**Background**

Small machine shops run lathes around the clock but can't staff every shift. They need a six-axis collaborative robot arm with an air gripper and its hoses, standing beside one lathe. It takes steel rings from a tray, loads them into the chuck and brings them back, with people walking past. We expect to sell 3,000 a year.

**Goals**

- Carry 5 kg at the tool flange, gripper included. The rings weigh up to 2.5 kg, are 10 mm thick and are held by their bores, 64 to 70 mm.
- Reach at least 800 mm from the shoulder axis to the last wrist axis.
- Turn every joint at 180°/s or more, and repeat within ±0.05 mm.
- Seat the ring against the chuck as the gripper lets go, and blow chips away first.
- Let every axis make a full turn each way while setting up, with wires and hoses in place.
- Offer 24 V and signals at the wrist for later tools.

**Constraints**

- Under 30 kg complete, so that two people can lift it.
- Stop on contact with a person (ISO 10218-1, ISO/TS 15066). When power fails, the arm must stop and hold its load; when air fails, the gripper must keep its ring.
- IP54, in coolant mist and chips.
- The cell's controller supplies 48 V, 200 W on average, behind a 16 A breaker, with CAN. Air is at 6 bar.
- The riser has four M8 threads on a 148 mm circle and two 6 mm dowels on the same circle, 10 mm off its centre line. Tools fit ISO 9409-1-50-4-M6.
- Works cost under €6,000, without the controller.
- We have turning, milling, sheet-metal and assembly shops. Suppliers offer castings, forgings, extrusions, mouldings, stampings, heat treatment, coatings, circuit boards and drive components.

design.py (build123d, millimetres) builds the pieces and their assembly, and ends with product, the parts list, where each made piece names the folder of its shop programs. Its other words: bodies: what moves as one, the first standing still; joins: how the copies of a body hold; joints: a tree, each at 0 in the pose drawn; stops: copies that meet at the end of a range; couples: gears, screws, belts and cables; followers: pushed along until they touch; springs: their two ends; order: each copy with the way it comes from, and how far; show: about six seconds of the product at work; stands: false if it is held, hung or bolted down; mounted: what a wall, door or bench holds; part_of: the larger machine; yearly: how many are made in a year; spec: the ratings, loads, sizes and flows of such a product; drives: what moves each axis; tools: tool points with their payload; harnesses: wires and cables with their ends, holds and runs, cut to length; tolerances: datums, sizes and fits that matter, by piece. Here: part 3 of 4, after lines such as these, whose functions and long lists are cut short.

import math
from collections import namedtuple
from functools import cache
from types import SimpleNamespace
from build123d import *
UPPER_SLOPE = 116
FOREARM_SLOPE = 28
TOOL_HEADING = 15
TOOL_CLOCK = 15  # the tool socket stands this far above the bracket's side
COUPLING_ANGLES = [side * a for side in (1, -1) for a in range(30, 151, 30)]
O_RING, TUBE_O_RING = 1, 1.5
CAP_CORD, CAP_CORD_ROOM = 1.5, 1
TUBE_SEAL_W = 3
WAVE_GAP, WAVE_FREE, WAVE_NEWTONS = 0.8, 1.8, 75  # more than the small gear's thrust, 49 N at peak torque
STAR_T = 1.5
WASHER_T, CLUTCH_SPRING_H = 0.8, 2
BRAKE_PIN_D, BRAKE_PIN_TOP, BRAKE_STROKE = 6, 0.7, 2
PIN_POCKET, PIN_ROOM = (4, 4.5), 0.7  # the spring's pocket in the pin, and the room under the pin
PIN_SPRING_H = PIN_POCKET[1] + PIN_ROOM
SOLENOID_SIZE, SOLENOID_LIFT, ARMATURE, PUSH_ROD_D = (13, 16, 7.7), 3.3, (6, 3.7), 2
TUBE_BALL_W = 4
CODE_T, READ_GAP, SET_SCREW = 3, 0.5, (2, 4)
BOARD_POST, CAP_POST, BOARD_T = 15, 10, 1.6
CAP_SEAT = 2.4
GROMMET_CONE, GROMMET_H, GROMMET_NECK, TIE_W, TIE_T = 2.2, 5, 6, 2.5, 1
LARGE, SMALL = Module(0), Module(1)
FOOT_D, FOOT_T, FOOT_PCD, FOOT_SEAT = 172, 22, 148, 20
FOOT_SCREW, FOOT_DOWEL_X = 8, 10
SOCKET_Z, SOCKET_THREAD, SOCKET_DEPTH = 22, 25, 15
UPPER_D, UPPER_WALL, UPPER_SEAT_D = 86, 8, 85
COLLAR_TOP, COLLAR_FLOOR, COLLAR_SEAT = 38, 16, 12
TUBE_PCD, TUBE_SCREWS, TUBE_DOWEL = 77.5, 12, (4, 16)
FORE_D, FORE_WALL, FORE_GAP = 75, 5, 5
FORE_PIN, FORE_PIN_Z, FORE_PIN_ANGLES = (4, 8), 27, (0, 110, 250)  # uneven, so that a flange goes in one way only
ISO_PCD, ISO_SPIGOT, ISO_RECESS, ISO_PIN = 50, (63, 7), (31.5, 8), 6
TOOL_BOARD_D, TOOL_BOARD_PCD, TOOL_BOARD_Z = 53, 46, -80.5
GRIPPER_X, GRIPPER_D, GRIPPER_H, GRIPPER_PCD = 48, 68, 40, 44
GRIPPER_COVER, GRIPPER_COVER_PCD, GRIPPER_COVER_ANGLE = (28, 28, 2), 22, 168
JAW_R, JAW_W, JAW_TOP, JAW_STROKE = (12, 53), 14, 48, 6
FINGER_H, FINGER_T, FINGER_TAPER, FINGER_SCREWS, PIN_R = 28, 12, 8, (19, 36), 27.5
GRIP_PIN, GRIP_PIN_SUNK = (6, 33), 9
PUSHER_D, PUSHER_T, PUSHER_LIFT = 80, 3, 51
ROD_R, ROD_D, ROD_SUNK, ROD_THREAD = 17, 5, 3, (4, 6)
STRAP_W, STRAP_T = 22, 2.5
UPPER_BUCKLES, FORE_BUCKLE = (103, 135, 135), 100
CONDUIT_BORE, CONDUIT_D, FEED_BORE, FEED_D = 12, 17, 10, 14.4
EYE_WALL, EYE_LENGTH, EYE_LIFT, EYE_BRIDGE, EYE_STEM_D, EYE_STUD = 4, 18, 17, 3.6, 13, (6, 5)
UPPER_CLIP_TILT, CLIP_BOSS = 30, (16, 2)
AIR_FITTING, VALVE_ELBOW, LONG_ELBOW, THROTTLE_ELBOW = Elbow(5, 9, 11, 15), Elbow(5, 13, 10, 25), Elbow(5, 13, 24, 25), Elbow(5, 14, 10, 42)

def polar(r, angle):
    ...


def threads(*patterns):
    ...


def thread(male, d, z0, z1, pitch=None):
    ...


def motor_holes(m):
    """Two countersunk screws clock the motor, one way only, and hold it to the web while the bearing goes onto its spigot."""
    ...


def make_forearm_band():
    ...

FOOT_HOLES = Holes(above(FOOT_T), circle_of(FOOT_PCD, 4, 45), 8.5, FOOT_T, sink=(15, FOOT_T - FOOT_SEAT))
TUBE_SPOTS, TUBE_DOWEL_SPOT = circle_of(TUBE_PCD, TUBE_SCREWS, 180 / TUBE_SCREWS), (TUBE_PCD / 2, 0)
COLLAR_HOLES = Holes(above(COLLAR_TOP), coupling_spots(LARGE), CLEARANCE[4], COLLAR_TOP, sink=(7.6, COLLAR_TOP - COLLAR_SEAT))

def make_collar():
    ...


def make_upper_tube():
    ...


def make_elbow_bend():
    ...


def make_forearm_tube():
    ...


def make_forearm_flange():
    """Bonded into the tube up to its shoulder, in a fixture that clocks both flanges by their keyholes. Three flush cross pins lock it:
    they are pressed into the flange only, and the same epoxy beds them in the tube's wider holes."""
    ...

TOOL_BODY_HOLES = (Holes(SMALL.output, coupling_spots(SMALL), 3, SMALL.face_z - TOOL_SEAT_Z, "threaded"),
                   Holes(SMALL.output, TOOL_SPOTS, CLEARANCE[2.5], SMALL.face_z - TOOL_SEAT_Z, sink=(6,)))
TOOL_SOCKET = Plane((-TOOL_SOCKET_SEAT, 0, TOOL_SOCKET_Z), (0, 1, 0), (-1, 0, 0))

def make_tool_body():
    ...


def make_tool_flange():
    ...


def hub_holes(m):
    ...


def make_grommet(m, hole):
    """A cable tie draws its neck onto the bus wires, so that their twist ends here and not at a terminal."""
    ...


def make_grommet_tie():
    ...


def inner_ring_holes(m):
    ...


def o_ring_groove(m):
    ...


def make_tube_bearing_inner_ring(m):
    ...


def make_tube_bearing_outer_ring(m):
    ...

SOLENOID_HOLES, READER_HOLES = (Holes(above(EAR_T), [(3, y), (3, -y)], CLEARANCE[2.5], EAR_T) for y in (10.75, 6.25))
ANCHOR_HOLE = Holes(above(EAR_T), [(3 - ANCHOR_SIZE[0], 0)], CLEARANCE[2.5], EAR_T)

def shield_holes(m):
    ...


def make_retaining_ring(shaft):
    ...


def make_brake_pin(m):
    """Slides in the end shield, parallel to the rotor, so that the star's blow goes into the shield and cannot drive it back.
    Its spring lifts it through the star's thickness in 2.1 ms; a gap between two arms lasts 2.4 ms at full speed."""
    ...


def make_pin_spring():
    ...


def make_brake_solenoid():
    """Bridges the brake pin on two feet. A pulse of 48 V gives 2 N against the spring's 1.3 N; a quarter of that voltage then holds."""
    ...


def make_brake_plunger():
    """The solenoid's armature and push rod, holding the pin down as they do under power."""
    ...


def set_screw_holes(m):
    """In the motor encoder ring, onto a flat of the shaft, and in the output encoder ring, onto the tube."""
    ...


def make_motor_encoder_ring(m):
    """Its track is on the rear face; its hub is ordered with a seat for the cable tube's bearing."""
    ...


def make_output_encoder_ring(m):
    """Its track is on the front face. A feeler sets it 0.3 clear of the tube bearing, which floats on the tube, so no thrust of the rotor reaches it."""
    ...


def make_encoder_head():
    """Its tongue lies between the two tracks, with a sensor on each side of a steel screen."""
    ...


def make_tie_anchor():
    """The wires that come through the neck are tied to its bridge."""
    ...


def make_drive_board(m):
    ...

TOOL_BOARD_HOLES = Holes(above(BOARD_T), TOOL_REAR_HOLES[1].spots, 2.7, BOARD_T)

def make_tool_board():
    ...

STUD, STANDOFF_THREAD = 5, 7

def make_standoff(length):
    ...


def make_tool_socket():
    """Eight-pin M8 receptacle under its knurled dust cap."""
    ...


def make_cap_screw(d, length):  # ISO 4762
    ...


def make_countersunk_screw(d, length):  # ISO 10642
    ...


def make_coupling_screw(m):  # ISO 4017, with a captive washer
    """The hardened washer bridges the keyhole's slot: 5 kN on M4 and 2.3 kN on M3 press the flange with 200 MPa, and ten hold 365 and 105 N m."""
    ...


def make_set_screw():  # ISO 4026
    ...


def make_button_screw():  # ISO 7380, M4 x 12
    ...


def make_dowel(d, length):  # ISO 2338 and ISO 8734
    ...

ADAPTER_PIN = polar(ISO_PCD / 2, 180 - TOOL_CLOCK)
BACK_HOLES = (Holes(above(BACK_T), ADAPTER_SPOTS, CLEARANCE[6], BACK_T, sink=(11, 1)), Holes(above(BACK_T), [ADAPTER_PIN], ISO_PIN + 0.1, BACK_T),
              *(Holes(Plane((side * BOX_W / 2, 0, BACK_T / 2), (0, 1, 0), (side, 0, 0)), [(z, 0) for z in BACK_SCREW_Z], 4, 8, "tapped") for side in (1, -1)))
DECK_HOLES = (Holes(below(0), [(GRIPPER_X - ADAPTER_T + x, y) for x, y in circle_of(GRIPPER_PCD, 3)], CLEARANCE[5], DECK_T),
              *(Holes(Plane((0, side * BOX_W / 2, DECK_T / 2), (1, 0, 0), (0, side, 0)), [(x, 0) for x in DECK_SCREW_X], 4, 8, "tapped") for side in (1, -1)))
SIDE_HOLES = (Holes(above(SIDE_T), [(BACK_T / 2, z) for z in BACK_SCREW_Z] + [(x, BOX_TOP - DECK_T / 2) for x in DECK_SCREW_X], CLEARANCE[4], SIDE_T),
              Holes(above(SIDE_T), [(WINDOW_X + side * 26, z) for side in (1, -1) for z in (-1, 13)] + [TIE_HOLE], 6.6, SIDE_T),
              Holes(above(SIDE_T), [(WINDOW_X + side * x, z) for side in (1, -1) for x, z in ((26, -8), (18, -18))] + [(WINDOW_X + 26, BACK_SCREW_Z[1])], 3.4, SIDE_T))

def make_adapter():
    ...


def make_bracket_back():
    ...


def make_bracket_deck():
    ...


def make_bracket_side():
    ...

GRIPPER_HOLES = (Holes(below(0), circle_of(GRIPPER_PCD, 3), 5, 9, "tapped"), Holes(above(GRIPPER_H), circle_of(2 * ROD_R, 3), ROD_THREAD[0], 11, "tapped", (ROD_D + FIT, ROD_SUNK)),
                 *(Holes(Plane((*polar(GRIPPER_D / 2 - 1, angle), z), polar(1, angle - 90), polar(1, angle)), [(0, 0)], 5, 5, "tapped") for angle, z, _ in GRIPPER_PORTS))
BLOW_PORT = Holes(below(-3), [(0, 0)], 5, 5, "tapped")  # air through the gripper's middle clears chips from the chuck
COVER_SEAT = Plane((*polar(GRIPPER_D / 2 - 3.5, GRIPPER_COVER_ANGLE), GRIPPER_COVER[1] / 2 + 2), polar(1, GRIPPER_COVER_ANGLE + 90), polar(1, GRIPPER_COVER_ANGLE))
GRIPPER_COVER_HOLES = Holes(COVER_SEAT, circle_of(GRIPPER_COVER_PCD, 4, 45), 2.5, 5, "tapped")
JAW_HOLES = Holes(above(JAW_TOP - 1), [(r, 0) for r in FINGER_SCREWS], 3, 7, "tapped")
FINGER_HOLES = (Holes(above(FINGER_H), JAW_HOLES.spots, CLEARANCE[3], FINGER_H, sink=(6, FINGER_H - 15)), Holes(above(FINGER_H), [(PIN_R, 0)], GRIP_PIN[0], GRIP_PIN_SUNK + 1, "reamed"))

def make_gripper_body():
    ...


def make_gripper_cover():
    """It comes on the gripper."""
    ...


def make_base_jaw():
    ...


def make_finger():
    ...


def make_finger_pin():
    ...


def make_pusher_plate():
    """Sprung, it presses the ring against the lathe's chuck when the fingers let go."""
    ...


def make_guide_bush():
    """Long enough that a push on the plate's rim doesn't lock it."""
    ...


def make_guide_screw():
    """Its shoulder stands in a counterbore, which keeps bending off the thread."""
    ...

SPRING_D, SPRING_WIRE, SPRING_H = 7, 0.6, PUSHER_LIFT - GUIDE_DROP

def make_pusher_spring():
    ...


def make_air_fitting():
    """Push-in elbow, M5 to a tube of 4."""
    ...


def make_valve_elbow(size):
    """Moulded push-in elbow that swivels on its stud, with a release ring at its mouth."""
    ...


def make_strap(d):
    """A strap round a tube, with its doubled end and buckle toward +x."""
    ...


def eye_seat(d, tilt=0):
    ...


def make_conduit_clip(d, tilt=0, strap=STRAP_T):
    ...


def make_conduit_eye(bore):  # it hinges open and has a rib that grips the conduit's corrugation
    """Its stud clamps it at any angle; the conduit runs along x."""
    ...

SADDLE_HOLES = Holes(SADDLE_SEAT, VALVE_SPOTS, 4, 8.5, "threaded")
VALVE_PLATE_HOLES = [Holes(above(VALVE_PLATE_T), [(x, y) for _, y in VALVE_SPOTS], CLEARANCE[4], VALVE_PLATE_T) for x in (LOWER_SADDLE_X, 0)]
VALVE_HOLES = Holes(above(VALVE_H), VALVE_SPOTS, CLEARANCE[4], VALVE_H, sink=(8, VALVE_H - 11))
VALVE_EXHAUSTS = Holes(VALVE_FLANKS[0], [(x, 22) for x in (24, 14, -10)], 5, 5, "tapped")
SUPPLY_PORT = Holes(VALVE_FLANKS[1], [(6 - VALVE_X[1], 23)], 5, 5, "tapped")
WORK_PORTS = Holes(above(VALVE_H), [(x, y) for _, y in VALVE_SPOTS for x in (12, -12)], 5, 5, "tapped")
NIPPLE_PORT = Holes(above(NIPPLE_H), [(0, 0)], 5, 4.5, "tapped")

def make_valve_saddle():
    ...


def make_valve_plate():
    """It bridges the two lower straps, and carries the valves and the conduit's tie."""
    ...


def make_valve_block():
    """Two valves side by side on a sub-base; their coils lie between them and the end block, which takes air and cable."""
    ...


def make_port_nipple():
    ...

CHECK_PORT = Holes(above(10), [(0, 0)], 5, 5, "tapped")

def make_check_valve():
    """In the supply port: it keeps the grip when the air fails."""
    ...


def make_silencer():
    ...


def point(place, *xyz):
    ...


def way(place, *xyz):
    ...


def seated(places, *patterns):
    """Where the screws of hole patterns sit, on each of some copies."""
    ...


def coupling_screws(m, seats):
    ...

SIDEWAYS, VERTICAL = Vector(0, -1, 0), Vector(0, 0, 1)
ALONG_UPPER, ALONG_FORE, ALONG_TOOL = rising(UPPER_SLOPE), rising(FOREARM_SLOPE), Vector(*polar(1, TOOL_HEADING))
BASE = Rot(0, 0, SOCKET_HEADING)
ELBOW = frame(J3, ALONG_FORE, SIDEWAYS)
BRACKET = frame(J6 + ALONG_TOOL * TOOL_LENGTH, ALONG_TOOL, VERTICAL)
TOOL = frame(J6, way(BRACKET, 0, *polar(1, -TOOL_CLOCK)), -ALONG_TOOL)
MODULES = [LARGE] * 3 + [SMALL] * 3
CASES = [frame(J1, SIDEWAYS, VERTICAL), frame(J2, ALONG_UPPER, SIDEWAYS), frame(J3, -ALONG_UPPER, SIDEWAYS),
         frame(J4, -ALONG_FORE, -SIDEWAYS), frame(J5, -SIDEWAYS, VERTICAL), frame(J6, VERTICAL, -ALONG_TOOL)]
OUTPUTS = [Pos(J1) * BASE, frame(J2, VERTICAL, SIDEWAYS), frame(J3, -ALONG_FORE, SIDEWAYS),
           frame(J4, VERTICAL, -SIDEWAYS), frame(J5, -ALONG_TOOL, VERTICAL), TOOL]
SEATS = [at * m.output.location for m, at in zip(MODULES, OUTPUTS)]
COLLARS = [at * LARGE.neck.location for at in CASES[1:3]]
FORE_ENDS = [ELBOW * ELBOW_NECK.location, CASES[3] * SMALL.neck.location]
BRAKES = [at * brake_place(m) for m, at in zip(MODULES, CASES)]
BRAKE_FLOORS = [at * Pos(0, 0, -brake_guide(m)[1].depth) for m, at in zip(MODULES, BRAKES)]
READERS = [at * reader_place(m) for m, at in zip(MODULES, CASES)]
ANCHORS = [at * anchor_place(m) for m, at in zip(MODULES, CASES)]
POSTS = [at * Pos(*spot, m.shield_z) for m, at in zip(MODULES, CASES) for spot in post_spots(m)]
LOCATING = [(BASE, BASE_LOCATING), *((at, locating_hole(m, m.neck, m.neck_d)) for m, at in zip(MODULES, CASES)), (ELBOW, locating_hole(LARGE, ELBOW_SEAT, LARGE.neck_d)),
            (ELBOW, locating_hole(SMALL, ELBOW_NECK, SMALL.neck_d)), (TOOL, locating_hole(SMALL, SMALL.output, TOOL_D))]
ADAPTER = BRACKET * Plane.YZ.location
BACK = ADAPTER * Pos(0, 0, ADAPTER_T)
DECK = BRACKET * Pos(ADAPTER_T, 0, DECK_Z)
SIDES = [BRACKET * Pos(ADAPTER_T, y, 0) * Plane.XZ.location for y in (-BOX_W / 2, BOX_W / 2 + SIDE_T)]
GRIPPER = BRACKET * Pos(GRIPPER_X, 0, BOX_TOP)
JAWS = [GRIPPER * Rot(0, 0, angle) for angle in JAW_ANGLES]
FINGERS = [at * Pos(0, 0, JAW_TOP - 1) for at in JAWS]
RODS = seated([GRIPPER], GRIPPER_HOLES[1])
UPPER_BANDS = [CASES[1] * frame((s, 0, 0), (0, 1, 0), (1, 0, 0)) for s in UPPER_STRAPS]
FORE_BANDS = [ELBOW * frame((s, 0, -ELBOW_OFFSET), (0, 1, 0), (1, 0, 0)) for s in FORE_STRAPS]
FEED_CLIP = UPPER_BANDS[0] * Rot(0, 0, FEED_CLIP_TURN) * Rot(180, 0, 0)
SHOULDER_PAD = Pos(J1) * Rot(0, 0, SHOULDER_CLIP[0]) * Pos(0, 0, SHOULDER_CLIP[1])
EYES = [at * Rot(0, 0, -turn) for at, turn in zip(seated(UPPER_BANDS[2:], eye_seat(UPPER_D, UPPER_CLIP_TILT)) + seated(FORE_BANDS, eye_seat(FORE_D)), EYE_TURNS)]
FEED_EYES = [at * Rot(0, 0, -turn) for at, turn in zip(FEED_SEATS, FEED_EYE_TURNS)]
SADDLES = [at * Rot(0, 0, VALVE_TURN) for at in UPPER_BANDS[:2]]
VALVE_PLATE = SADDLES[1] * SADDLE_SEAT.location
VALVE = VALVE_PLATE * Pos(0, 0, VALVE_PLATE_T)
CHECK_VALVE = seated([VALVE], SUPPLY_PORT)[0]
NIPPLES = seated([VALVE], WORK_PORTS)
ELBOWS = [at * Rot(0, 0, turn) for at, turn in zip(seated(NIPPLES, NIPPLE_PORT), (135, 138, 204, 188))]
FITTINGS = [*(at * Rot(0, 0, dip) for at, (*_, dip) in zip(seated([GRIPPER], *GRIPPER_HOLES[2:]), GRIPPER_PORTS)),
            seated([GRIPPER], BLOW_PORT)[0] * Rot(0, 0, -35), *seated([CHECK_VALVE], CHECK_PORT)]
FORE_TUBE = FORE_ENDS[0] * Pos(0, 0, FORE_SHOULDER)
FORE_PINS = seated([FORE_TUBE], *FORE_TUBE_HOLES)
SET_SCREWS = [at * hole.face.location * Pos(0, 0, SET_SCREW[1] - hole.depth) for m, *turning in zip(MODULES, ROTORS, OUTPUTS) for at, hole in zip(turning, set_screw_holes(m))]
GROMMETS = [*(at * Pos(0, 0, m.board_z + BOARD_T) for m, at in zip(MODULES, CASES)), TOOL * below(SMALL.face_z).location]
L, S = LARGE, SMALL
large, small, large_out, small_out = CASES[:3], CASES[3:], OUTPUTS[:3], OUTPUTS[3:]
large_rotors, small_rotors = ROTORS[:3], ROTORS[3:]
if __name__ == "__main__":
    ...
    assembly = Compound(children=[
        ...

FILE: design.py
        *[at * Pos(0, 0, PIN_ROOM) * make_brake_pin(S) for at in BRAKE_FLOORS[3:]],  # Small brake pin
        *[at * Pos(0, 0, z) * make_retaining_ring(S.end_d) for at in small for z in S.retainer_z],  # Small retaining ring
        *[at * make_motor_encoder_ring(S) for at in small_rotors],  # Small motor encoder ring
        *[at * Pos(0, 0, S.code_z[0]) * make_tube_bearing_outer_ring(S) for at in small],  # Small tube bearing outer ring
        *[at * Pos(0, 0, S.code_z[0]) * make_tube_bearing_inner_ring(S) for at in small],  # Small tube bearing inner ring
        *[at * make_output_encoder_ring(S) for at in small_out],  # Small output encoder ring
        *[at * Pos(0, 0, S.board_z) * make_drive_board(S) for at in small],  # Small drive board
        *[at * make_grommet(S, S.tube_d + 2) for at in GROMMETS[3:6]],  # Small grommet
        GROMMETS[6] * make_grommet(S, S.tube_d - 2),  # Tool grommet-1
        *[at * make_grommet_tie() for at in GROMMETS],  # Grommet tie

        *[at * make_countersunk_screw(2.5, 8) for m, out in zip(MODULES, OUTPUTS) for at in seated([out], hub_holes(m))],  # Hub screw
        *[at * make_cap_screw(3, 12) for m, case in zip(MODULES, CASES) for at in seated([case], shield_holes(m)[0])],  # Shield screw
        *[at * make_brake_solenoid() for at in BRAKES],  # Brake solenoid
        *[at * make_brake_plunger() for at in BRAKES],  # Brake plunger
        *[at * make_pin_spring() for at in BRAKE_FLOORS],  # Pin spring
        *[at * make_cap_screw(2.5, 6) for at in seated(BRAKES, SOLENOID_HOLES)],  # Solenoid screw
        *[at * make_encoder_head() for at in READERS],  # Encoder head
        *[at * make_cap_screw(2.5, 6) for at in seated(READERS, READER_HOLES)],  # Head screw
        *[at * make_set_screw() for at in SET_SCREWS],  # Encoder set screw
        *[at * make_countersunk_screw(2.5, 10) for m, case in zip(MODULES, CASES) for at in seated([case], motor_holes(m))],  # Motor screw
        *[at * make_tie_anchor() for at in ANCHORS],  # Tie anchor
        *[at * make_cap_screw(2.5, 6) for at in seated(ANCHORS, ANCHOR_HOLE)],  # Anchor screw
        *[at * make_standoff(BOARD_POST) for at in POSTS],  # Board standoff
        *[at * Pos(0, 0, BOARD_POST + BOARD_T) * make_standoff(CAP_POST) for at in POSTS],  # Cap standoff

        *[at * Pos(0, 0, BOARD_POST + BOARD_T + CAP_POST + CAP_SEAT) * make_cap_screw(3, 8) for at in POSTS],  # Cap screw
        *[seated([at], hole)[0] * make_cap_screw(3, 8) for at, hole in LOCATING],  # Locating screw

        *[at * make_collar() for at in COLLARS],  # Collar
        COLLARS[0] * Pos(0, 0, COLLAR_FLOOR) * make_upper_tube(),  # Upper tube-1
        *[at * Pos(*spot, L.pilot) * Rot(180, 0, 0) * make_cap_screw(4, 16) for at in COLLARS for spot in TUBE_SPOTS],  # Tube screw
        *[at * Pos(*TUBE_DOWEL_SPOT, COLLAR_FLOOR - TUBE_DOWEL[1] / 2) * make_dowel(*TUBE_DOWEL) for at in COLLARS],  # Tube dowel
        *[at * make_cap_screw(4, 20) for at in seated(COLLARS, COLLAR_HOLES)],  # Collar screw
        ELBOW * make_elbow_bend(),  # Elbow bend-1
        *[at * make_forearm_flange() for at in FORE_ENDS],  # Forearm flange
        FORE_TUBE * make_forearm_tube(),  # Forearm tube-1
        *[at * Pos(0, 0, -FORE_PIN[1] - 0.1) * make_dowel(*FORE_PIN) for at in FORE_PINS],  # Forearm pin
        *[at * make_coupling_screw(S) for at in coupling_screws(S, FORE_ENDS)],  # Forearm screw
        *[at * make_forearm_band() for at in FORE_ENDS],  # Forearm band

        TOOL * make_tool_body(),  # Tool body-1
        TOOL * make_tool_flange(),  # Tool flange-1
        *[at * make_countersunk_screw(2.5, 10) for at in seated([TOOL], TOOL_BODY_HOLES[1])],  # Tool body screw
        TOOL * Pos(0, 0, TOOL_BOARD_Z) * make_tool_board(),  # Tool board-1
        *[at * make_cap_screw(2.5, 6) for at in seated([TOOL * Pos(0, 0, TOOL_BOARD_Z)], TOOL_BOARD_HOLES)],  # Tool board screw
        TOOL * TOOL_SOCKET.location * make_tool_socket(),  # Tool socket-1

        ADAPTER * make_adapter(),  # Adapter-1
        ADAPTER * Pos(*ADAPTER_PIN, -5) * make_dowel(ISO_PIN, 20),  # Adapter dowel-1
        BACK * make_bracket_back(),  # Bracket back-1
        *[at * make_cap_screw(6, 25) for at in seated([BACK], BACK_HOLES[0])],  # Adapter screw
        DECK * make_bracket_deck(),  # Bracket deck-1
        *[at * make_bracket_side() for at in SIDES],  # Bracket side
        *[at * make_button_screw() for at in seated(SIDES[:1], SIDE_HOLES[0])],  # Side screw
        *[SIDES[1] * Pos(*spot) * Rot(180, 0, 0) * make_button_screw() for spot in SIDE_HOLES[0].spots],  # Side screw
        GRIPPER * make_gripper_body(),  # Gripper body-1
        GRIPPER * COVER_SEAT.location * make_gripper_cover(),  # Gripper cover-1
        *[at * Pos(0, 0, GRIPPER_COVER[2]) * make_cap_screw(2.5, 6) for at in seated([GRIPPER], GRIPPER_COVER_HOLES)],  # Gripper cover screw
        *[at * make_cap_screw(5, 14) for at in seated([DECK], DECK_HOLES[0])],  # Deck screw
        *[at * make_base_jaw() for at in JAWS],  # Base jaw
        *[at * make_finger() for at in FINGERS],  # Finger
        *[at * make_cap_screw(3, 20) for at in seated(FINGERS, FINGER_HOLES[0])],  # Finger screw
        *[at * Pos(PIN_R, 0, FINGER_H - GRIP_PIN_SUNK) * make_finger_pin() for at in FINGERS],  # Finger pin
        GRIPPER * Pos(0, 0, GRIPPER_H + PUSHER_LIFT) * make_pusher_plate(),  # Pusher plate-1
        *[at * make_guide_screw() for at in RODS],  # Guide screw
        *[at * Pos(0, 0, ROD_SUNK + PUSHER_LIFT) * make_guide_bush() for at in RODS],  # Guide bush
        *[at * Pos(0, 0, ROD_SUNK) * make_pusher_spring() for at in RODS],  # Pusher spring

        *[at * Rot(0, 0, buckle) * make_strap(UPPER_D) for at, buckle in zip(UPPER_BANDS, UPPER_BUCKLES)],  # Upper strap
        *[at * Rot(0, 0, FORE_BUCKLE) * make_strap(FORE_D) for at in FORE_BANDS],  # Forearm strap
        *[at * make_valve_saddle() for at in SADDLES],  # Valve saddle
        *[at * make_conduit_clip(UPPER_D, UPPER_CLIP_TILT) for at in (UPPER_BANDS[2], FEED_CLIP)],  # Upper conduit clip
        SHOULDER_PAD * make_conduit_clip(L.barrel_d, strap=0),  # Shoulder conduit clip-1
        *[at * make_conduit_clip(FORE_D) for at in FORE_BANDS],  # Forearm conduit clip
        *[at * make_conduit_eye(CONDUIT_D) for at in EYES],  # Conduit eye
        *[at * make_conduit_eye(FEED_D) for at in FEED_EYES],  # Feed conduit eye
        VALVE_PLATE * make_valve_plate(),  # Valve plate-1
        *[at * make_cap_screw(4, 8) for at in seated([VALVE_PLATE], VALVE_PLATE_HOLES[0])],  # Saddle screw
        VALVE * make_valve_block(),  # Valve block-1
        *[at * make_cap_screw(4, 20) for at in seated([VALVE], VALVE_HOLES)],  # Block screw
        *[at * make_silencer() for at in seated([VALVE], VALVE_EXHAUSTS)],  # Silencer
        CHECK_VALVE * make_check_valve(),  # Check valve-1
        *[at * make_air_fitting() for at in FITTINGS],  # Air fitting
        *[at * make_port_nipple() for at in NIPPLES],  # Port nipple
        *[at * make_valve_elbow(THROTTLE_ELBOW) for at in ELBOWS[:2]],  # Throttle elbow
        ELBOWS[2] * make_valve_elbow(LONG_ELBOW),  # Long elbow-1
        ELBOWS[3] * make_valve_elbow(VALVE_ELBOW),  # Valve elbow-1
    ])


# ---- Pieces
ORANGE, BLACK, ANODISED, PLASTIC = "#f07818 paint", "#1b1b1d paint", "black anodised", "#222326 plastic"
WROUGHT, DIE_CAST, CAST, FREE_CUTTING = "aluminium 6061-T6", "aluminium A380", "aluminium A356", "free-cutting steel 11SMnPb30"


def made(name, material, finish, **more):
    return {name: {"folder": name.lower().replace(" ", "_"), "material": material, "finish": finish, **more}}


def bought(name, what, material, finish, grams, **more):
    return {name: {"bought": what, "material": material, "finish": finish, "grams": grams, **more}}


def screw(name, standard, d, length, finish="blackened steel"):
    return {name: {"bought": f"{standard} M{d}x{length}", "finish": finish + ", thread lock patch"}}


def standoff(name, length):
    return bought(name, f"hexagon standoff M3 x {length}, male-female", "steel", "nickel", 0.15 * length, threads=[thread(True, 3, 0, -STUD), thread(False, 3, length, length - STANDOFF_THREAD)])


def coupling_screw(name, m):
    (d, length), (washer, t) = m.coupling_screw, m.coupling_washer
    return bought(name, f"hexagon screw M{d}x{length}, class 10.9, with captive hardened washer {washer} x {t}", "steel", "blackened steel, thread lock patch", 2.5 if m is LARGE else 1,
                  threads=[thread(True, d, 0, t - length)])


def conduit_eye(name, size):
    d, length = EYE_STUD
    return bought(name, f"hinged eye for corrugated conduit of size {size}, with a locking stud M{d}", "PA6", "black plastic", 7, threads=[thread(True, d, 0, -length)])


def module_pieces(m):
    n, k = m.name + " ", m is SMALL
    gear = f"strain wave gear size {(25, 14)[k]}, ratio {m.ratio}:1, cup type"
    cross = f"crossed roller bearing, sealed, outside {m.cross_d}"
    motor = f"frameless brushless motor {m.stator_d} mm, 48 V, {(1.6, 0.3)[k]} N m"
    ball = f"BEARING {(6805, 6802)[k]}"
    tube_ball = f"thin ball bearing {(6702, 6700)[k]}-ZZ, {m.tube_d} x {m.tube_ball_d} x {TUBE_BALL_W}"
    return {
        **made(n + "shell", DIE_CAST, ORANGE),
        **made(n + "cap", "PC-ABS", PLASTIC),
        **made(n + "sliding ring", "acetal (POM)", "black plastic"),
        **made(n + "sealing band", "rubber NBR", "black rubber"),
        **made(n + "output flange", WROUGHT, ANODISED),
        **made(n + "tube hub", FREE_CUTTING, "zinc steel"),
        **made(n + "cable tube", "steel C45", "blackened steel"),
        **made(n + "motor housing", WROUGHT, "aluminium"),
        **made(n + "rotor shaft", "alloy steel 42CrMo4", "blackened steel"),
        **made(n + "end shield", WROUGHT, "aluminium"),
        **made(n + "brake star", "steel C45", "blackened steel"),
        **made(n + "brake pin", "alloy steel 42CrMo4", "blackened steel"),
        **made(n + "brake washer", "phosphor bronze", "bronze"),
        **made(n + "drive board", "FR4", "green"),
        **bought(n + "crossed roller outer ring", cross, "steel", "blackened steel", (660, 190)[k]),
        **bought(n + "crossed roller inner ring", cross, "steel", "steel", (860, 215)[k], threads=threads(*inner_ring_holes(m))),
        **bought(n + "flexspline", gear, "steel", "steel", (85, 22)[k]),
        **bought(n + "circular spline", gear, "steel", "steel", (175, 40)[k]),
        **bought(n + "wave generator", gear, "steel", "steel", (170, 33)[k]),
        **bought(n + "stator", motor, "steel", "copper", (620, 125)[k]),
        **bought(n + "rotor", motor, "steel", "steel", (205, 33)[k]),
        n + "ball bearing inner ring": {"bought": ball},
        n + "ball bearing outer ring": {"bought": ball},
        **bought(n + "tube bearing inner ring", tube_ball, "steel", "steel", (1.2, 0.7)[k]),
        **bought(n + "tube bearing outer ring", tube_ball, "steel", "steel", (2.4, 1.2)[k]),
        **bought(n + "flange dowel", "hardened dowel pin ISO 8734, {} x {}".format(*m.flange_dowel), "steel", "steel", (3.5, 0.6)[k]),
        n + "O-ring": {"bought": f"ORING {o_ring_groove(m)[0]:g}x{O_RING}"},
        n + "tube O-ring": {"bought": f"ORING {m.tube_d}x{TUBE_O_RING}"},
        **bought(n + "cap seal", f"sealing ring {m.barrel_d - 5.5:.0f} x {CAP_CORD}, closed-cell EPDM foam cord", "foam", "black rubber", (0.3, 0.2)[k]),
        **bought(n + "shaft seal", f"radial shaft seal {m.shaft_d} x {m.seal_d} x {m.seal_w}, NBR", "rubber NBR", "black rubber", (3, 1)[k]),
        **bought(n + "tube seal", f"radial shaft seal {m.tube_d} x {m.mouth_d} x {TUBE_SEAL_W}, NBR", "rubber NBR", "black rubber", (1.3, 0.5)[k]),
        **bought(n + "brake spring", f"nested wave spring for a shaft of {m.end_d}, free height 4, {m.clutch_newtons} N at {CLUTCH_SPRING_H}", "spring steel", "steel", (3, 0.8)[k]),
        **bought(n + "retaining ring", f"spiral retaining ring for a shaft of {m.end_d}", "spring steel", "steel", (1, 0.6)[k]),
        **bought(n + "wave spring", f"{('', 'nested ')[k]}wave spring washer for a bearing of {m.ball_d}, free height {WAVE_FREE}, {WAVE_NEWTONS} N at {WAVE_GAP}", "spring steel", "steel", (1.1, 0.4)[k],
                 flexible=True),
        **bought(n + "wire bush", f"nylon wire bush for a hole of {m.tube_d - 2}", "PA6", "white plastic", 0.2),
        **bought(n + "lead bush", f"long nylon wire bush for a hole of {m.lead_d}", "PA6", "white plastic", 0.3),
        **bought(n + "grommet", f"split strain relief grommet for a hole of {m.tube_d + 2}", "rubber NBR", "black rubber", (0.7, 0.3)[k]),
        **bought(n + "motor encoder ring", f"absolute magnetic encoder ring {m.code_d} x {m.end_d}, on its hub", "steel", "blackened steel", (17, 9)[k], threads=threads(set_screw_holes(m)[0])),
        **bought(n + "output encoder ring", f"absolute magnetic encoder ring {m.code_d} x {m.tube_d}", "steel", "blackened steel", (17, 9)[k], threads=threads(set_screw_holes(m)[1])),
        **coupling_screw(n + "coupling screw", m),
        **screw(n + "flange screw", "ISO4762", *m.flange_screw),
        **screw(n + "housing screw", "ISO4762", *m.cross_screw),
        **screw(n + "cup screw", "ISO4762", *m.cup_screw),  # class 12.9, on degreased faces: the large cup's twelve at 9 N m hold 390 N m
        **screw(n + "spline screw", "ISO4762", *m.spline_screw),
    }


SOLENOID = "push solenoid, stroke 2, 12 V 2 W, for pulses of 48 V"
AIR_GRIPPER = "three-jaw centric gripper with its pneumatic cylinder, bore 50, stroke 6 a jaw, 6 bar"
PIECES = {
    **made("Base", CAST, BLACK),
    **made("Base cover", "aluminium 5052-H32", "aluminium"),
    **made("Collar", WROUGHT, ANODISED),
    **made("Upper tube", WROUGHT, ORANGE),
    **made("Elbow bend", CAST, ORANGE),
    **made("Forearm tube", WROUGHT, ORANGE),
    **made("Forearm flange", WROUGHT, ANODISED),
    **made("Forearm band", "rubber NBR", "black rubber"),
    **made("Tool body", WROUGHT, ANODISED),
    **made("Tool flange", WROUGHT, ANODISED),
    **made("Tool board", "FR4", "green"),
    **made("Adapter", WROUGHT, "aluminium"),
    **made("Bracket back", WROUGHT, "aluminium"),
    **made("Bracket deck", WROUGHT, "aluminium"),
    **made("Bracket side", WROUGHT, "aluminium"),
    **made("Finger", WROUGHT, "aluminium"),
    **made("Pusher plate", "stainless steel 304", "stainless steel"),
    **made("Pusher spring", "stainless steel 304", "stainless steel"),
    **made("Finger pin", "alloy steel 42CrMo4", "steel"),
    **made("Guide bush", "phosphor bronze", "bronze"),
    **made("Pin spring", "stainless steel 304", "stainless steel"),
    **made("Bearing plate", WROUGHT, "aluminium"),
    **made("Valve plate", "aluminium 5052-H32", ANODISED),
    **module_pieces(LARGE),
    **module_pieces(SMALL),
    **bought("Brake solenoid", SOLENOID, "steel", "zinc steel", 9),
    **bought("Brake plunger", SOLENOID, "steel", "steel", 0.9),
    **bought("Encoder head", "read head for two absolute magnetic encoder rings, SPI, 3.3 V", "PBT-GF30", "black plastic", 3),
    **bought("Tool grommet", f"split strain relief grommet for a hole of {SMALL.tube_d - 2}", "rubber NBR", "black rubber", 0.15),
    **bought("Grommet tie", f"cable tie {TIE_W} x 100, heat stabilised", "PA6", "white plastic", 0.1),
    **bought("Shaft retaining ring", f"spiral retaining ring for a shaft of {LARGE.shaft_d}", "spring steel", "steel", 1),
    **bought("Tube dowel", "hardened dowel pin ISO 8734, {} x {}".format(*TUBE_DOWEL), "steel", "steel", 1.6),
    **standoff("Board standoff", BOARD_POST),
    **standoff("Cap standoff", CAP_POST),
    **bought("Tie anchor", "screw-on cable tie anchor, upright, for ties of 2.5", "PA6", "white plastic", 0.3),
    **standoff("Base tie post", BOARD_POST),
    **bought("Base socket", "round panel socket M25, 2 power contacts 40 A, earth and 2 signal contacts, with leads", "zinc", "black plastic", 55, threads=[thread(True, SOCKET_THREAD, 0, -12, 1.5)]),
    **bought("Tool socket", "M8 panel socket, 8 pins, with dust cap", "brass", "nickel", 9, threads=[thread(True, 8, 0, -8, 1)]),
    **bought("Gripper body", AIR_GRIPPER, "aluminium", "grey anodised", 400, threads=threads(*GRIPPER_HOLES, GRIPPER_COVER_HOLES, BLOW_PORT)),
    **bought("Gripper cover", AIR_GRIPPER, "aluminium", ANODISED, 5),
    **bought("Base jaw", AIR_GRIPPER, "steel", "steel", 48, threads=threads(JAW_HOLES)),
    **bought("Guide screw", f"shoulder screw {ROD_D} x {ROD_SUNK + PUSHER_LIFT + PUSHER_T}, M{ROD_THREAD[0]}, class 12.9", "steel", "steel", 10, threads=[thread(True, ROD_THREAD[0], 0, -ROD_THREAD[1])]),
    **bought("Air fitting", "push-in elbow fitting M5, tube 4", "brass", "nickel", 7, threads=[thread(True, 5, 0, -3.5)]),
    **bought("Check valve", "non-return valve M5, male-female", "brass", "nickel", 4, threads=[thread(True, 5, 0, -3.5), *threads(CHECK_PORT)]),
    **bought("Silencer", "exhaust silencer M5", "brass", "nickel", 3, threads=[thread(True, 5, 0, -3.5)]),
    **bought("Valve block", "two double solenoid air valves on a sub-base, 5/2 for the jaws and 5/3 with closed centre for purge and blow air, 24 V 1 W", "aluminium", "black plastic", 230,
             threads=threads(VALVE_EXHAUSTS, SUPPLY_PORT, WORK_PORTS)),
    **bought("Port nipple", "extension nipple M5, male-female", "brass", "nickel", 6, threads=[thread(True, 5, 0, -3.5), *threads(NIPPLE_PORT)]),
    **bought("Throttle elbow", "push-in elbow fitting M5 with exhaust throttle, tube 4", "PBT-GF30", "black plastic", 13, threads=[thread(True, 5, 0, -3.5)]),
    **bought("Long elbow", "extended push-in elbow fitting M5, tube 4", "PBT-GF30", "black plastic", 10, threads=[thread(True, 5, 0, -3.5)]),
    **bought("Valve elbow", "moulded push-in elbow fitting M5, tube 4", "PBT-GF30", "black plastic", 7, threads=[thread(True, 5, 0, -3.5)]),
    **bought("Upper strap", f"hook-and-loop strap {STRAP_W} x 400 with buckle", "fabric", "black fabric", 12),
    **bought("Forearm strap", f"hook-and-loop strap {STRAP_W} x 350 with buckle", "fabric", "black fabric", 10),
    **bought("Valve saddle", "strap-on mounting saddle with two M4 inserts", "PA6", "black plastic", 13, threads=threads(SADDLE_HOLES)),
    **bought("Upper conduit clip", f"strap-on conduit clip {CONDUIT_D}, for a tube of {UPPER_D}", "PA6", "black plastic", 13, threads=threads(eye_seat(UPPER_D, UPPER_CLIP_TILT))),
    **bought("Forearm conduit clip", f"strap-on conduit clip {CONDUIT_D}, for a tube of {FORE_D}", "PA6", "black plastic", 13, threads=threads(eye_seat(FORE_D))),
    **bought("Shoulder conduit clip", f"stick-on conduit clip, for a barrel of {LARGE.barrel_d}", "PA6", "black plastic", 14, threads=threads(eye_seat(LARGE.barrel_d))),
    **conduit_eye("Conduit eye", CONDUIT_BORE),
    **conduit_eye("Feed conduit eye", FEED_BORE),
    "Adapter dowel": {"bought": "ISO2338 6x20"},
    "Forearm pin": {"bought": "ISO2338 {}x{}".format(*FORE_PIN)},
    **bought("Foot screw", f"socket head screw M{FOOT_SCREW}, class 8.8, its length to suit the riser", "steel", "blackened steel", 20,
             threads=[thread(True, FOOT_SCREW, 0, -FOOT_SEAT)], hosted=True),
    **screw("Plate screw", "ISO10642", 2.5, 8, "stainless steel"),
    **screw("Cover screw", "ISO4762", 2.5, 6),
    **screw("Hub screw", "ISO10642", 2.5, 8, "stainless steel"),
    **screw("Shield screw", "ISO4762", 3, 12),
    **screw("Solenoid screw", "ISO4762", 2.5, 6),
    **screw("Head screw", "ISO4762", 2.5, 6),
    **screw("Anchor screw", "ISO4762", 2.5, 6),
    **screw("Cap screw", "ISO4762", 3, 8),
    **screw("Locating screw", "ISO4762", 3, 8),
    **screw("Tube screw", "ISO4762", 4, 16),  # class 12.9, like the collar screws
    **screw("Collar screw", "ISO4762", 4, 20),
    **coupling_screw("Forearm screw", SMALL),
    **screw("Earth screw", "ISO4762", 4, 8, "zinc steel"),
    **screw("Motor screw", "ISO10642", 2.5, 10, "stainless steel"),
    **screw("Encoder set screw", "ISO4026", *SET_SCREW),
    **screw("Tool body screw", "ISO10642", 2.5, 10, "stainless steel"),
    **screw("Tool board screw", "ISO4762", 2.5, 6),
    **screw("Adapter screw", "ISO4762", 6, 25),
    **screw("Side screw", "ISO7380", 4, 12, "stainless steel"),
    **screw("Deck screw", "ISO4762", 5, 14),
    **screw("Gripper cover screw", "ISO4762", 2.5, 6),
    **screw("Finger screw", "ISO4762", 3, 20),
    **screw("Saddle screw", "ISO4762", 4, 8),
    **screw("Block screw", "ISO4762", 4, 20),
}

# ---- Bodies, joints and drives
LINKS = ["base", "shoulder", "upper arm", "forearm", "first wrist link", "second wrist link", "tool"]
AXES = ["J1 base", "J2 shoulder", "J3 elbow", "J4 wrist", "J5 wrist", "J6 tool"]
CASE_LINK, OUTPUT_LINK = (1, 2, 2, 3, 4, 5), (0, 1, 3, 4, 5, 6)
# Each axis is rated for a full turn either way from the upright pose. In use the controller also keeps the links apart (the wrist meets
# the shoulder when the elbow folds past about 160 degrees)
POSE = (0, UPPER_SLOPE - 90, FOREARM_SLOPE - UPPER_SLOPE, FOREARM_SLOPE + 90, TOOL_HEADING + 90, TOOL_CLOCK + 90)
CLEARED = {"J4 wrist": {"after": {"J5 wrist": -POSE[4]}}, "J5 wrist": {"after": {"J4 wrist": -POSE[3], "J6 tool": -POSE[5]}}}


def copies(name, count, batch=0):
    return [f"{name}-{batch * count + k + 1}" for k in range(count)]


def parts(j, name, count=1):
    """Module j's copies of a piece that comes in two sizes."""
    return copies(f"{MODULES[j].name} {name}", count, j % 3)


def part(j, name):
    return parts(j, name)[0]


def per_post(j, name):
    """Module j's copies of a piece of which large modules have four, and small ones three."""
    first = sum(len(m.post_angles) for m in MODULES[:j])
    return [f"{name}-{first + k + 1}" for k in range(len(MODULES[j].post_angles))]


VALVE_OUTLETS = {"Throttle elbow-1": THROTTLE_ELBOW, "Throttle elbow-2": THROTTLE_ELBOW, "Long elbow-1": LONG_ELBOW, "Valve elbow-1": VALVE_ELBOW}
BODIES = {
    "base": ["Base-1", *copies("Foot screw", 4), "Base cover-1", "Base socket-1", *copies("Cover screw", 4), "Locating screw-1", "Base tie post-1", "Earth screw-1", "Feed conduit eye-3"],
    "shoulder": ["Locating screw-2", "Shoulder conduit clip-1", "Feed conduit eye-2"],
    "upper arm": ["Upper tube-1", *copies("Collar", 2), *copies("Tube screw", 2 * TUBE_SCREWS), *copies("Tube dowel", 2), *copies("Collar screw", 20), "Locating screw-3", "Locating screw-4",
                  *copies("Upper strap", 3), *copies("Valve saddle", 2), *copies("Upper conduit clip", 2), "Conduit eye-1", "Feed conduit eye-1",
                  "Valve plate-1", *copies("Saddle screw", 2), "Valve block-1", "Check valve-1",
                  *copies("Block screw", 2), *copies("Silencer", 3), "Air fitting-5", *copies("Port nipple", 4), *VALVE_OUTLETS],
    "forearm": ["Elbow bend-1", "Forearm tube-1", *copies("Forearm flange", 2), *copies("Forearm screw", 20), *copies("Forearm band", 2), *copies("Forearm strap", 2),
                *copies("Forearm pin", 6), *copies("Forearm conduit clip", 2), "Conduit eye-2", "Conduit eye-3", "Locating screw-5", "Locating screw-8", "Locating screw-9"],
    "first wrist link": ["Locating screw-6"],
    "second wrist link": ["Locating screw-7"],
    "tool": ["Tool body-1", "Tool flange-1", "Tool board-1", "Tool socket-1", *copies("Tool body screw", 12), *copies("Tool board screw", 2), "Locating screw-10", "Adapter-1",
             "Adapter dowel-1", "Bracket back-1", "Bracket deck-1", *copies("Bracket side", 2), *copies("Adapter screw", 4), *copies("Side screw", 8), "Gripper body-1",
             *copies("Deck screw", 3), *copies("Guide screw", 3), *copies("Pusher spring", 3), *copies("Air fitting", 4), "Grommet tie-7",
             "Gripper cover-1", *copies("Gripper cover screw", 4)],
    "pusher": ["Pusher plate-1", *copies("Guide bush", 3)],
}
HUB_BUSHES = [*copies("Large wire bush", 3), *copies("Small wire bush", 2), "Tool grommet-1"]
JOINS = [["Adapter dowel-1", "Adapter-1", "press"], *([f"Upper strap-{k}", f"Valve saddle-{k}", "tie"] for k in (1, 2)), ["Upper strap-3", "Upper conduit clip-1", "tie"],
         ["Upper strap-1", "Upper conduit clip-2", "tie"], ["Shoulder conduit clip-1", "Large shell-1", "glue"],
         *([name, "Upper tube-1", "tie"] for name in copies("Upper strap", 3)),
         *([f"Forearm strap-{k}", other, "tie"] for k in (1, 2) for other in ("Forearm tube-1", f"Forearm conduit clip-{k}")),
         *([name, "Forearm tube-1", "glue"] for name in copies("Forearm flange", 2)),
         *([name, *join] for k in (0, 1) for name in copies("Forearm pin", 3, k) for join in (("Forearm tube-1", "glue"), (f"Forearm flange-{k + 1}", "press"))),
         *([f"Tube dowel-{k}", f"Collar-{k}", "press"] for k in (1, 2)), ["Grommet tie-7", "Tool grommet-1", "tie"],
         *([name, "Pusher plate-1", "press"] for name in copies("Guide bush", 3))]
JOINTS, COUPLES, DRIVES, STOPS, FOLLOWERS = [], [], [], [], []
SPRINGS = [{"copy": f"Pusher spring-{k + 1}", "from": ["tool", point(at, 0, 0, ROD_SUNK)], "to": ["pusher", point(at, 0, 0, ROD_SUNK + SPRING_H)]} for k, at in enumerate(RODS)]

for j, (m, case) in enumerate(zip(MODULES, CASES)):
    axis, rotor, brake, carrier = way(case, 0, 0, 1), f"J{j + 1} rotor", f"J{j + 1} brake", LINKS[CASE_LINK[j]]
    solenoid, plunger, clutch, washers = f"Brake solenoid-{j + 1}", f"Brake plunger-{j + 1}", f"J{j + 1} slip clutch", parts(j, "brake washer", 3)
    catch, pin, set_screws = f"J{j + 1} brake pin", part(j, "brake pin"), copies("Encoder set screw", 2, j)
    BODIES[carrier] += [
        *(part(j, name) for name in ("shell", "cap", "cap seal", "crossed roller outer ring", "circular spline", "motor housing", "O-ring", "shaft seal", "stator", "wave spring", "end shield", "lead bush", "drive board")),
        *parts(j, "housing screw", 8), *parts(j, "spline screw", m.gear_screws), *parts(j, "ball bearing outer ring", 2), solenoid, f"Encoder head-{j + 1}",
        part(j, "grommet"), f"Grommet tie-{j + 1}", f"Tie anchor-{j + 1}", f"Anchor screw-{j + 1}", f"Pin spring-{j + 1}", *copies("Motor screw", 2, j),
        *copies("Solenoid screw", 2, j), *copies("Head screw", 2, j), *(c for name in ("Shield screw", "Board standoff", "Cap standoff", "Cap screw") for c in per_post(j, name))]
    BODIES[LINKS[OUTPUT_LINK[j]]] += [
        *(part(j, name) for name in ("output flange", "sliding ring", "sealing band", "tube hub", "cable tube", "crossed roller inner ring", "flexspline", "output encoder ring")),
        part(j, "flange dowel"), part(j, "tube O-ring"), part(j, "tube bearing inner ring"), set_screws[1],
        *parts(j, "coupling screw", 10), *parts(j, "flange screw", 2 * m.flange_pairs), *parts(j, "cup screw", m.gear_screws), HUB_BUSHES[j], *copies("Hub screw", 4, j)]
    BODIES[rotor] = [*(part(j, name) for name in ("rotor shaft", "rotor", "wave generator", "tube seal", "brake spring", "motor encoder ring", "tube bearing outer ring")),
                     *parts(j, "ball bearing inner ring", 2), *parts(j, "retaining ring", 2), *washers, set_screws[0]]
    if m is LARGE:
        BODIES[carrier] += [f"Bearing plate-{j + 1}", *copies("Plate screw", 4, j)]
        BODIES[rotor].append(f"Shaft retaining ring-{j + 1}")
    BODIES[clutch] = [part(j, "brake star")]
    BODIES[brake], BODIES[catch] = [plunger], [pin]
    JOINS += [[part(j, a), part(j, b), how] for a, b, how in (
        ("stator", "motor housing", "glue"), ("rotor", "rotor shaft", "glue"), ("shaft seal", "motor housing", "press"), ("tube seal", "wave generator", "press"),
        ("wave generator", "rotor shaft", "press"), ("wave generator", "rotor shaft", "glue"),
        ("lead bush", "end shield", "glue"), ("cable tube", "tube hub", "press"), ("flange dowel", "output flange", "press"), ("tube bearing outer ring", "motor encoder ring", "press"))]
    JOINS += [[name, part(j, "rotor shaft"), "press"] for name in parts(j, "ball bearing inner ring", 2)]
    JOINS += [[HUB_BUSHES[j], part(j, "tube hub"), "glue"], [part(j, "grommet"), part(j, "drive board"), "glue"], [f"Grommet tie-{j + 1}", part(j, "grommet"), "tie"]]
    JOINTS += [{"name": AXES[j], "type": "hinge", "on": LINKS[j], "moves": LINKS[j + 1], "at": point(case, 0, 0, sum(m.inner_z) / 2), "axis": axis, "range": [-360 - POSE[j], 360 - POSE[j]],
                **CLEARED.get(AXES[j], {})},
               {"name": rotor, "type": "hinge", "on": carrier, "moves": rotor, "at": point(case, 0, 0, m.stack_z), "axis": axis},
               {"name": clutch, "type": "hinge", "on": rotor, "moves": clutch, "at": point(case, 0, 0, m.star_z + STAR_T / 2), "axis": axis, "holds_by": [washers[1], part(j, "brake star")]},
               {"name": brake, "type": "slide", "on": carrier, "moves": brake, "at": point(BRAKES[j], 0, 0, SOLENOID_LIFT + 4), "axis": axis, "range": [0, BRAKE_STROKE],
                "holds_by": [solenoid, plunger]},  # the coil holds the pin down; without current the spring lifts it between the star's arms
               {"name": catch, "type": "slide", "on": carrier, "moves": catch, "at": point(BRAKES[j], 0, 0, -2), "axis": axis, "range": [0, BRAKE_STROKE]}]
    STOPS += [{"joint": brake, "at": at, "between": [plunger, solenoid]} for at in (0, BRAKE_STROKE)]
    FOLLOWERS.append({"joint": catch, "between": [pin, plunger], "toward": 1})
    SPRINGS.append({"copy": f"Pin spring-{j + 1}", "from": [carrier, BRAKE_FLOORS[j].position], "to": [catch, point(BRAKE_FLOORS[j], 0, 0, PIN_SPRING_H)]})
    COUPLES.append({"follows": rotor, "drive": AXES[j], "ratio": m.ratio if j < 2 else -m.ratio, "between": [part(j, "wave generator"), part(j, "flexspline")], "unit": True})
    DRIVES.append({"joint": AXES[j], "by": [part(j, "stator"), part(j, "rotor")], "brake": True,
                   **({"rated": 133, "peak": 207, "speed": 223} if m is LARGE else {"rated": 13.5, "peak": 34, "speed": 237})})

for k, at in enumerate(JAWS):
    jaw, slider = f"jaw {k + 1}", f"Base jaw-{k + 1}"
    BODIES[jaw] = [slider, f"Finger-{k + 1}", f"Finger pin-{k + 1}", *copies("Finger screw", 2, k)]
    JOINS.append([f"Finger pin-{k + 1}", f"Finger-{k + 1}", "press"])
    JOINTS.append({"name": jaw, "type": "slide", "on": "tool", "moves": jaw, "at": point(at, 24, 0, GRIPPER_H - 6), "axis": way(at, 1, 0, 0), "range": [0, JAW_STROKE]})
    DRIVES.append({"joint": jaw, "by": ["Gripper body-1", slider], "rated": 190, "peak": 190, "speed": 100})

JOINTS.append({"name": "pusher", "type": "slide", "on": "tool", "moves": "pusher", "at": point(GRIPPER, 0, 0, GRIPPER_H + PUSHER_LIFT), "axis": -VERTICAL,
               "range": [0, GRIPPER_H + PUSHER_LIFT - (JAW_TOP - 1 + FINGER_H)]})
STOPS += [{"joint": "pusher", "at": at, "between": ["Pusher plate-1", other]} for at, other in zip(JOINTS[-1]["range"], ("Guide screw-1", "Finger-1"))]


# ---- Order of assembly
def put(names, side=None, travel=40, **more):
    step = {"put": [names] if isinstance(names, str) else names, **more}
    return {**step, "from": side, "travel": travel} if side is not None else step


def bayonet(name, seat, m, flange_moves):
    """A group whose keyhole flange, or whose standing screws, enter their mate and twist home. The screws stand half a turn loose for this;
    once the locating screw is in, a thin spanner tightens them crosswise through the gap, with the slit ring pushed aside."""
    sign, axis = (1 if flange_moves else -1), way(seat, 0, 0, 1)
    return put(name, axis * sign, 30, turn={"at": seat.position, "axis": axis, "angle": -sign * m.twist})


def locate(number):
    at, hole = LOCATING[number - 1]
    return put(f"Locating screw-{number}", way(at, *hole.face.z_dir), 12)


def collar_screws(k):
    """Each comes in from the side, and then along the tube."""
    return [put(name, path=[way(COLLARS[k], 0, 0, 48), way(COLLARS[k], *polar(60, angle), 0)]) for name, angle in zip(copies("Collar screw", 10, k), COUPLING_ANGLES)]


def close_gap(j):  # the band is parked on the shell before the coupling is made, and drawn over the sliding ring after it
    return put(part(j, "sealing band"), in_place="opened")


def module_groups(j, *last):
    m, name = MODULES[j], f"J{j + 1}"
    rear, front = way(CASES[j], 0, 0, 1), way(CASES[j], 0, 0, -1)
    balls = [list(pair) for pair in zip(parts(j, "ball bearing inner ring", 2), parts(j, "ball bearing outer ring", 2))]
    retainers, washers = parts(j, "retaining ring", 2), parts(j, "brake washer", 3)
    set_screws = [put(f"Encoder set screw-{k + 1}", way(SET_SCREWS[k], 0, 0, 1), 8) for k in (2 * j, 2 * j + 1)]
    shaft = [put(part(j, "rotor shaft")), put(part(j, "rotor"), rear, 60), put(balls[1], rear)]
    motor = [put(part(j, "stator"), rear), put(f"@{name} shaft", rear, 80)]
    if m is LARGE:  # a sleeve through the seal's bore backs the inner ring while the shaft is pressed in
        motor = [put(balls[0], rear, 50), put(f"Bearing plate-{j + 1}", rear), put(copies("Plate screw", 4, j), rear, 50), *motor, put(f"Shaft retaining ring-{j + 1}", in_place="wound")]
    else:
        shaft.append(put(balls[0], front))
    return [
        {"group": name + " shaft", "steps": shaft},
        {"group": name + " motor", "steps": [  # the shaft stands on its rear end while the wave generator is pressed on
            put(part(j, "motor housing")), *motor, put(part(j, "wave spring"), rear),
            put(part(j, "end shield"), rear), put(per_post(j, "Shield screw"), rear), put(part(j, "lead bush"), rear), put(part(j, "shaft seal"), front, 50), put(part(j, "wave generator"), front, 50),
            put(retainers[1], in_place="wound"), put(part(j, "tube seal"), front, 50), put(part(j, "circular spline"), front, 50), put(parts(j, "spline screw", m.gear_screws), front, 50)]},
        {"group": name + " output", "steps": [
            put([part(j, "crossed roller outer ring"), part(j, "crossed roller inner ring")]), put(part(j, "tube O-ring"), in_place="opened"),
            put(part(j, "flexspline"), rear), put(parts(j, "cup screw", m.gear_screws), rear, 50)]},
        {"group": name + " tube", "steps": [put(part(j, "tube hub")), put(part(j, "cable tube"), rear), put(HUB_BUSHES[j], front)]},
        {"group": name + " flange", "steps": [put(part(j, "output flange")), put(part(j, "flange dowel"), rear)]},
        {"group": name, "steps": [
            put(part(j, "shell")), put(f"@{name} motor", rear, 110), put(copies("Motor screw", 2, j), front), put(part(j, "O-ring"), in_place="opened"),
            put(f"@{name} output", front, 70),  # the motor turns slowly until the screws are tight, so that the teeth find each other and centre within the register's play
            put(parts(j, "housing screw", 8), front), put(part(j, "sliding ring"), front), put(f"@{name} flange", front),
            put(parts(j, "flange screw", 2 * m.flange_pairs), front), put(f"@{name} tube", front, 150), put(copies("Hub screw", 4, j), front),
            *(put(copy, rear) for copy in (f"Pin spring-{j + 1}", part(j, "brake pin"), washers[0], part(j, "brake spring"), washers[1], part(j, "brake star"), washers[2])),
            put(retainers[0], in_place="wound"), put(part(j, "motor encoder ring"), rear), set_screws[0],
            put([part(j, "tube bearing outer ring"), part(j, "tube bearing inner ring")], rear), put(part(j, "output encoder ring"), rear), set_screws[1],
            put(f"Encoder head-{j + 1}", path=[way(READERS[j], 4, 0, 0), rear * 30]), put(copies("Head screw", 2, j), rear),
            put([f"Brake solenoid-{j + 1}", f"Brake plunger-{j + 1}"], rear), put(copies("Solenoid screw", 2, j), rear),
            put(f"Tie anchor-{j + 1}", rear), put(f"Anchor screw-{j + 1}", rear), put(per_post(j, "Board standoff"), rear),
            put(part(j, "drive board"), rear), put([part(j, "grommet"), *per_post(j, "Cap standoff")], rear), *last]}]


NECKS = [way(case, 1, 0, 0) for case in CASES]
ORDER = [
    put("Base-1"), put("Base socket-1", way(BASE, 1, 0, 0)), put(["Base tie post-1", "Earth screw-1"], -VERTICAL, 50), put(parts(0, "coupling screw", 10), VERTICAL),
    *module_groups(0, put(parts(1, "coupling screw", 10), NECKS[0])), bayonet("@J1", SEATS[0], LARGE, True), locate(1), close_gap(0),
    put("Base cover-1", -VERTICAL), put(copies("Cover screw", 4), -VERTICAL),
    # J1 is turned aside for the key
    *(put(name, path=[VERTICAL * (FOOT_T + 1), way(BASE, *spot, 0)]) for name, spot in zip(copies("Foot screw", 4), FOOT_HOLES.spots)),
    *module_groups(1), bayonet("@J2", SEATS[1], LARGE, True), locate(2), close_gap(1),
    *({"group": f"collar {k}", "steps": [put(f"Collar-{k}"), put(f"Tube dowel-{k}", way(at, 0, 0, -1))]} for k, at in enumerate(COLLARS, 1)),
    {"group": "upper tube", "steps": [put("Upper tube-1"), put("@collar 1", -ALONG_UPPER), put(copies("Tube screw", TUBE_SCREWS), -ALONG_UPPER),
                                      put("@collar 2", ALONG_UPPER), put(copies("Tube screw", TUBE_SCREWS, 1), ALONG_UPPER)]},
    put("@upper tube", ALONG_UPPER), locate(3), *collar_screws(0),
    *module_groups(2), put("@J3", ALONG_UPPER), locate(4), *collar_screws(1),
    {"group": "elbow", "steps": [put("Elbow bend-1"), put(parts(2, "coupling screw", 10), SIDEWAYS), put(copies("Forearm screw", 10), ALONG_FORE)]},
    bayonet("@elbow", SEATS[2], LARGE, False), locate(8), close_gap(2),
    {"group": "forearm tube", "steps": [put("Forearm tube-1"), put("Forearm flange-1", -ALONG_FORE), put("Forearm flange-2", ALONG_FORE),
                                        *(put(name, way(at, 0, 0, 1), 12) for name, at in zip(copies("Forearm pin", 6), FORE_PINS))]},
    bayonet("@forearm tube", FORE_ENDS[0], SMALL, True), locate(9), put("Forearm band-1", in_place="opened"),
    *module_groups(3, put(copies("Forearm screw", 10, 1), NECKS[3])), bayonet("@J4", FORE_ENDS[1], SMALL, False), locate(5), put("Forearm band-2", in_place="opened"),
    *module_groups(4, put(parts(3, "coupling screw", 10), NECKS[4])), bayonet("@J5", SEATS[3], SMALL, False), locate(6), close_gap(3),
    *module_groups(5, put(parts(4, "coupling screw", 10), NECKS[5])), bayonet("@J6", SEATS[4], SMALL, False), locate(7), close_gap(4),
    put("Grommet tie-7", in_place="tied"),
    {"group": "tool end", "steps": [put("Tool flange-1"), put("Tool board-1", -ALONG_TOOL), put(copies("Tool board screw", 2), -ALONG_TOOL), put("Tool socket-1", way(TOOL, -1, 0, 0)),
                                    put("Tool body-1", -ALONG_TOOL), put(copies("Tool body screw", 12), -ALONG_TOOL), put(parts(5, "coupling screw", 10), -ALONG_TOOL)]},
    bayonet("@tool end", SEATS[5], SMALL, False), locate(10), close_gap(5), put(copies("Grommet tie", 6), in_place="tied"),
    *(put(names, way(case, 0, 0, 1), 55) for j, case in enumerate(CASES) for names in (part(j, "cap seal"), part(j, "cap"), per_post(j, "Cap screw"))),
    {"group": "pusher", "steps": [put("Pusher plate-1"), put(copies("Guide bush", 3), -VERTICAL)]},
    {"group": "adapter", "steps": [put("Adapter-1"), put("Adapter dowel-1", ALONG_TOOL)]},
    put("@adapter", ALONG_TOOL), put("Bracket back-1", ALONG_TOOL), put(copies("Adapter screw", 4), ALONG_TOOL),
    {"group": "gripper", "steps": [
        put(["Gripper body-1", *copies("Base jaw", 3)]), *(put(names, way(GRIPPER, *COVER_SEAT.z_dir), 10) for names in ("Gripper cover-1", copies("Gripper cover screw", 4))),
        put("Bracket deck-1", -VERTICAL), put(copies("Deck screw", 3), -VERTICAL),
        *(put(name, way(at, 0, 0, 1), 15) for name, at in zip(copies("Air fitting", 4), FITTINGS)),
        put(copies("Finger", 3), VERTICAL), put(copies("Finger screw", 6), VERTICAL), put(copies("Finger pin", 3), VERTICAL), put(copies("Pusher spring", 3), VERTICAL, 70),
        put("@pusher", VERTICAL), put(copies("Guide screw", 3), VERTICAL, 70)]},
    put("@gripper", ALONG_TOOL), put("Bracket side-1", way(BRACKET, 0, -1, 0)), put(copies("Side screw", 4), way(BRACKET, 0, -1, 0)),
    put("Bracket side-2", way(BRACKET, 0, 1, 0)), put(copies("Side screw", 4, 1), way(BRACKET, 0, 1, 0)),
    put(copies("Valve saddle", 2), way(VALVE, 0, 0, 1)), put("Upper conduit clip-1", way(UPPER_BANDS[2], 1, 0, 0)), put(copies("Forearm conduit clip", 2), way(FORE_BANDS[0], 1, 0, 0)),
    put("Upper conduit clip-2", way(FEED_CLIP, 1, 0, 0), 20), put("Shoulder conduit clip-1", way(SHOULDER_PAD, 1, 0, 0)),
    *(put(name, in_place="wound") for name in (*copies("Upper strap", 3), *copies("Forearm strap", 2))),
    *(put(name, way(at, 0, 0, 1), 10) for name, at in zip(copies("Conduit eye", 3) + copies("Feed conduit eye", 3), EYES + FEED_EYES)),
    *(put(names, way(VALVE, 0, 0, 1)) for names in ("Valve plate-1", copies("Saddle screw", 2), "Valve block-1", copies("Block screw", 2), copies("Port nipple", 4), *reversed(VALVE_OUTLETS))),
    put("Check valve-1", way(VALVE, 0, 1, 0), 15), put("Air fitting-5", way(VALVE, 0, 1, 0), 15), put(copies("Silencer", 3), way(VALVE, 0, -1, 0), 20),
]

# ---- Wiring
# Rails: the control box gives 48 V and CAN through the base socket. The arm takes 4 A on average; the box's electronic breaker passes 16 A without end, and 40 A for a second.
# At a stop the drives first bring the arm to rest; then the box's contactors cut the 48 V, and all six brakes drop in.
# The 48 V is a protective extra-low voltage, so only the base is earthed. Power and CAN pass from board to board as two pairs, twisted but for the power pair's ends at the boards:
# up to the elbow for 16 A, and behind its board's slow 6.3 A wrist fuse (J8) in AWG18 to AWG22 (6.6 A). They are laid with each joint in the middle of its range.
# Where the twist has little length the wires are fine-stranded in thin PTFE; through J1 and J2 each pole is two such wires in a twin ferrule.
# Behind its own fuse (15 A large, 5 A small) each drive board feeds its motor from a three-phase bridge (J5), its brake solenoid with 10 ms of 48 V, 0.67 A,
# which it then chops to 0.17 A (J6), and its encoder head with 3.3 V, 0.05 A (J7). The rotor's absolute angle commutates the motor from the moment of switching on.
# The brake has a time-lag fuse of 0.2 A, which bears that pulse and then sees 0.08 A rms, as the coil freewheels behind it.
# If its switch sticks on, the fuse opens within seconds, before the coil burns, and the brake drops in.
# The two air valves hang on four 24 V outputs of the control box, by a cable of their own.
BUS_WIRES = ("0.75 mm2 PTFE flex",) * 2 + ("AWG14 PTFE", "AWG18 silicone") + ("AWG20 PTFE flex",) * 2 + ("AWG22 PTFE flex",)
WIRES_A_POLE, CAN_WIRE = (2, 2, 1, 1, 1, 1, 1), "AWG26 PTFE flex"
BUS_AMPS = (14, 11, 8, 5, 3.5, 2, 0.5)  # in the hardest cycle
BUS_LENGTHS = (213, 215, 490, 630, 152, 152, 121)
SLACK_R, SLACK_COIL = 23, range(270, 109, -32)  # the spare length lies as a loose coil in the tube, this far from the next joint
TAIL_LENGTHS = {"base": [(42,)], "tube": [(34, 30), (56, 24)], "wrist": [(39, 30)], "neck": [(72, 38), (59, 34)], "tool": [None, (72, 76)]}  # power and CAN, at large and at small modules
LEAD_LENGTHS = {LARGE: (30, 12, 19), SMALL: (24, 16, 16)}  # motor, brake, encoders
CORE_COLOURS = ("white", "brown", "green", "yellow", "grey", "pink", "blue", "red")


def along(place, *points):
    return [point(place, *p) for p in points]


def end_on(copy, by, place, at, out, **more):
    return {"on": copy, "by": by, "at": point(place, *at), "out": way(place, *out), **more}


def passing(place, at, heading):
    return {"at": point(place, *at), "along": way(place, *heading)}
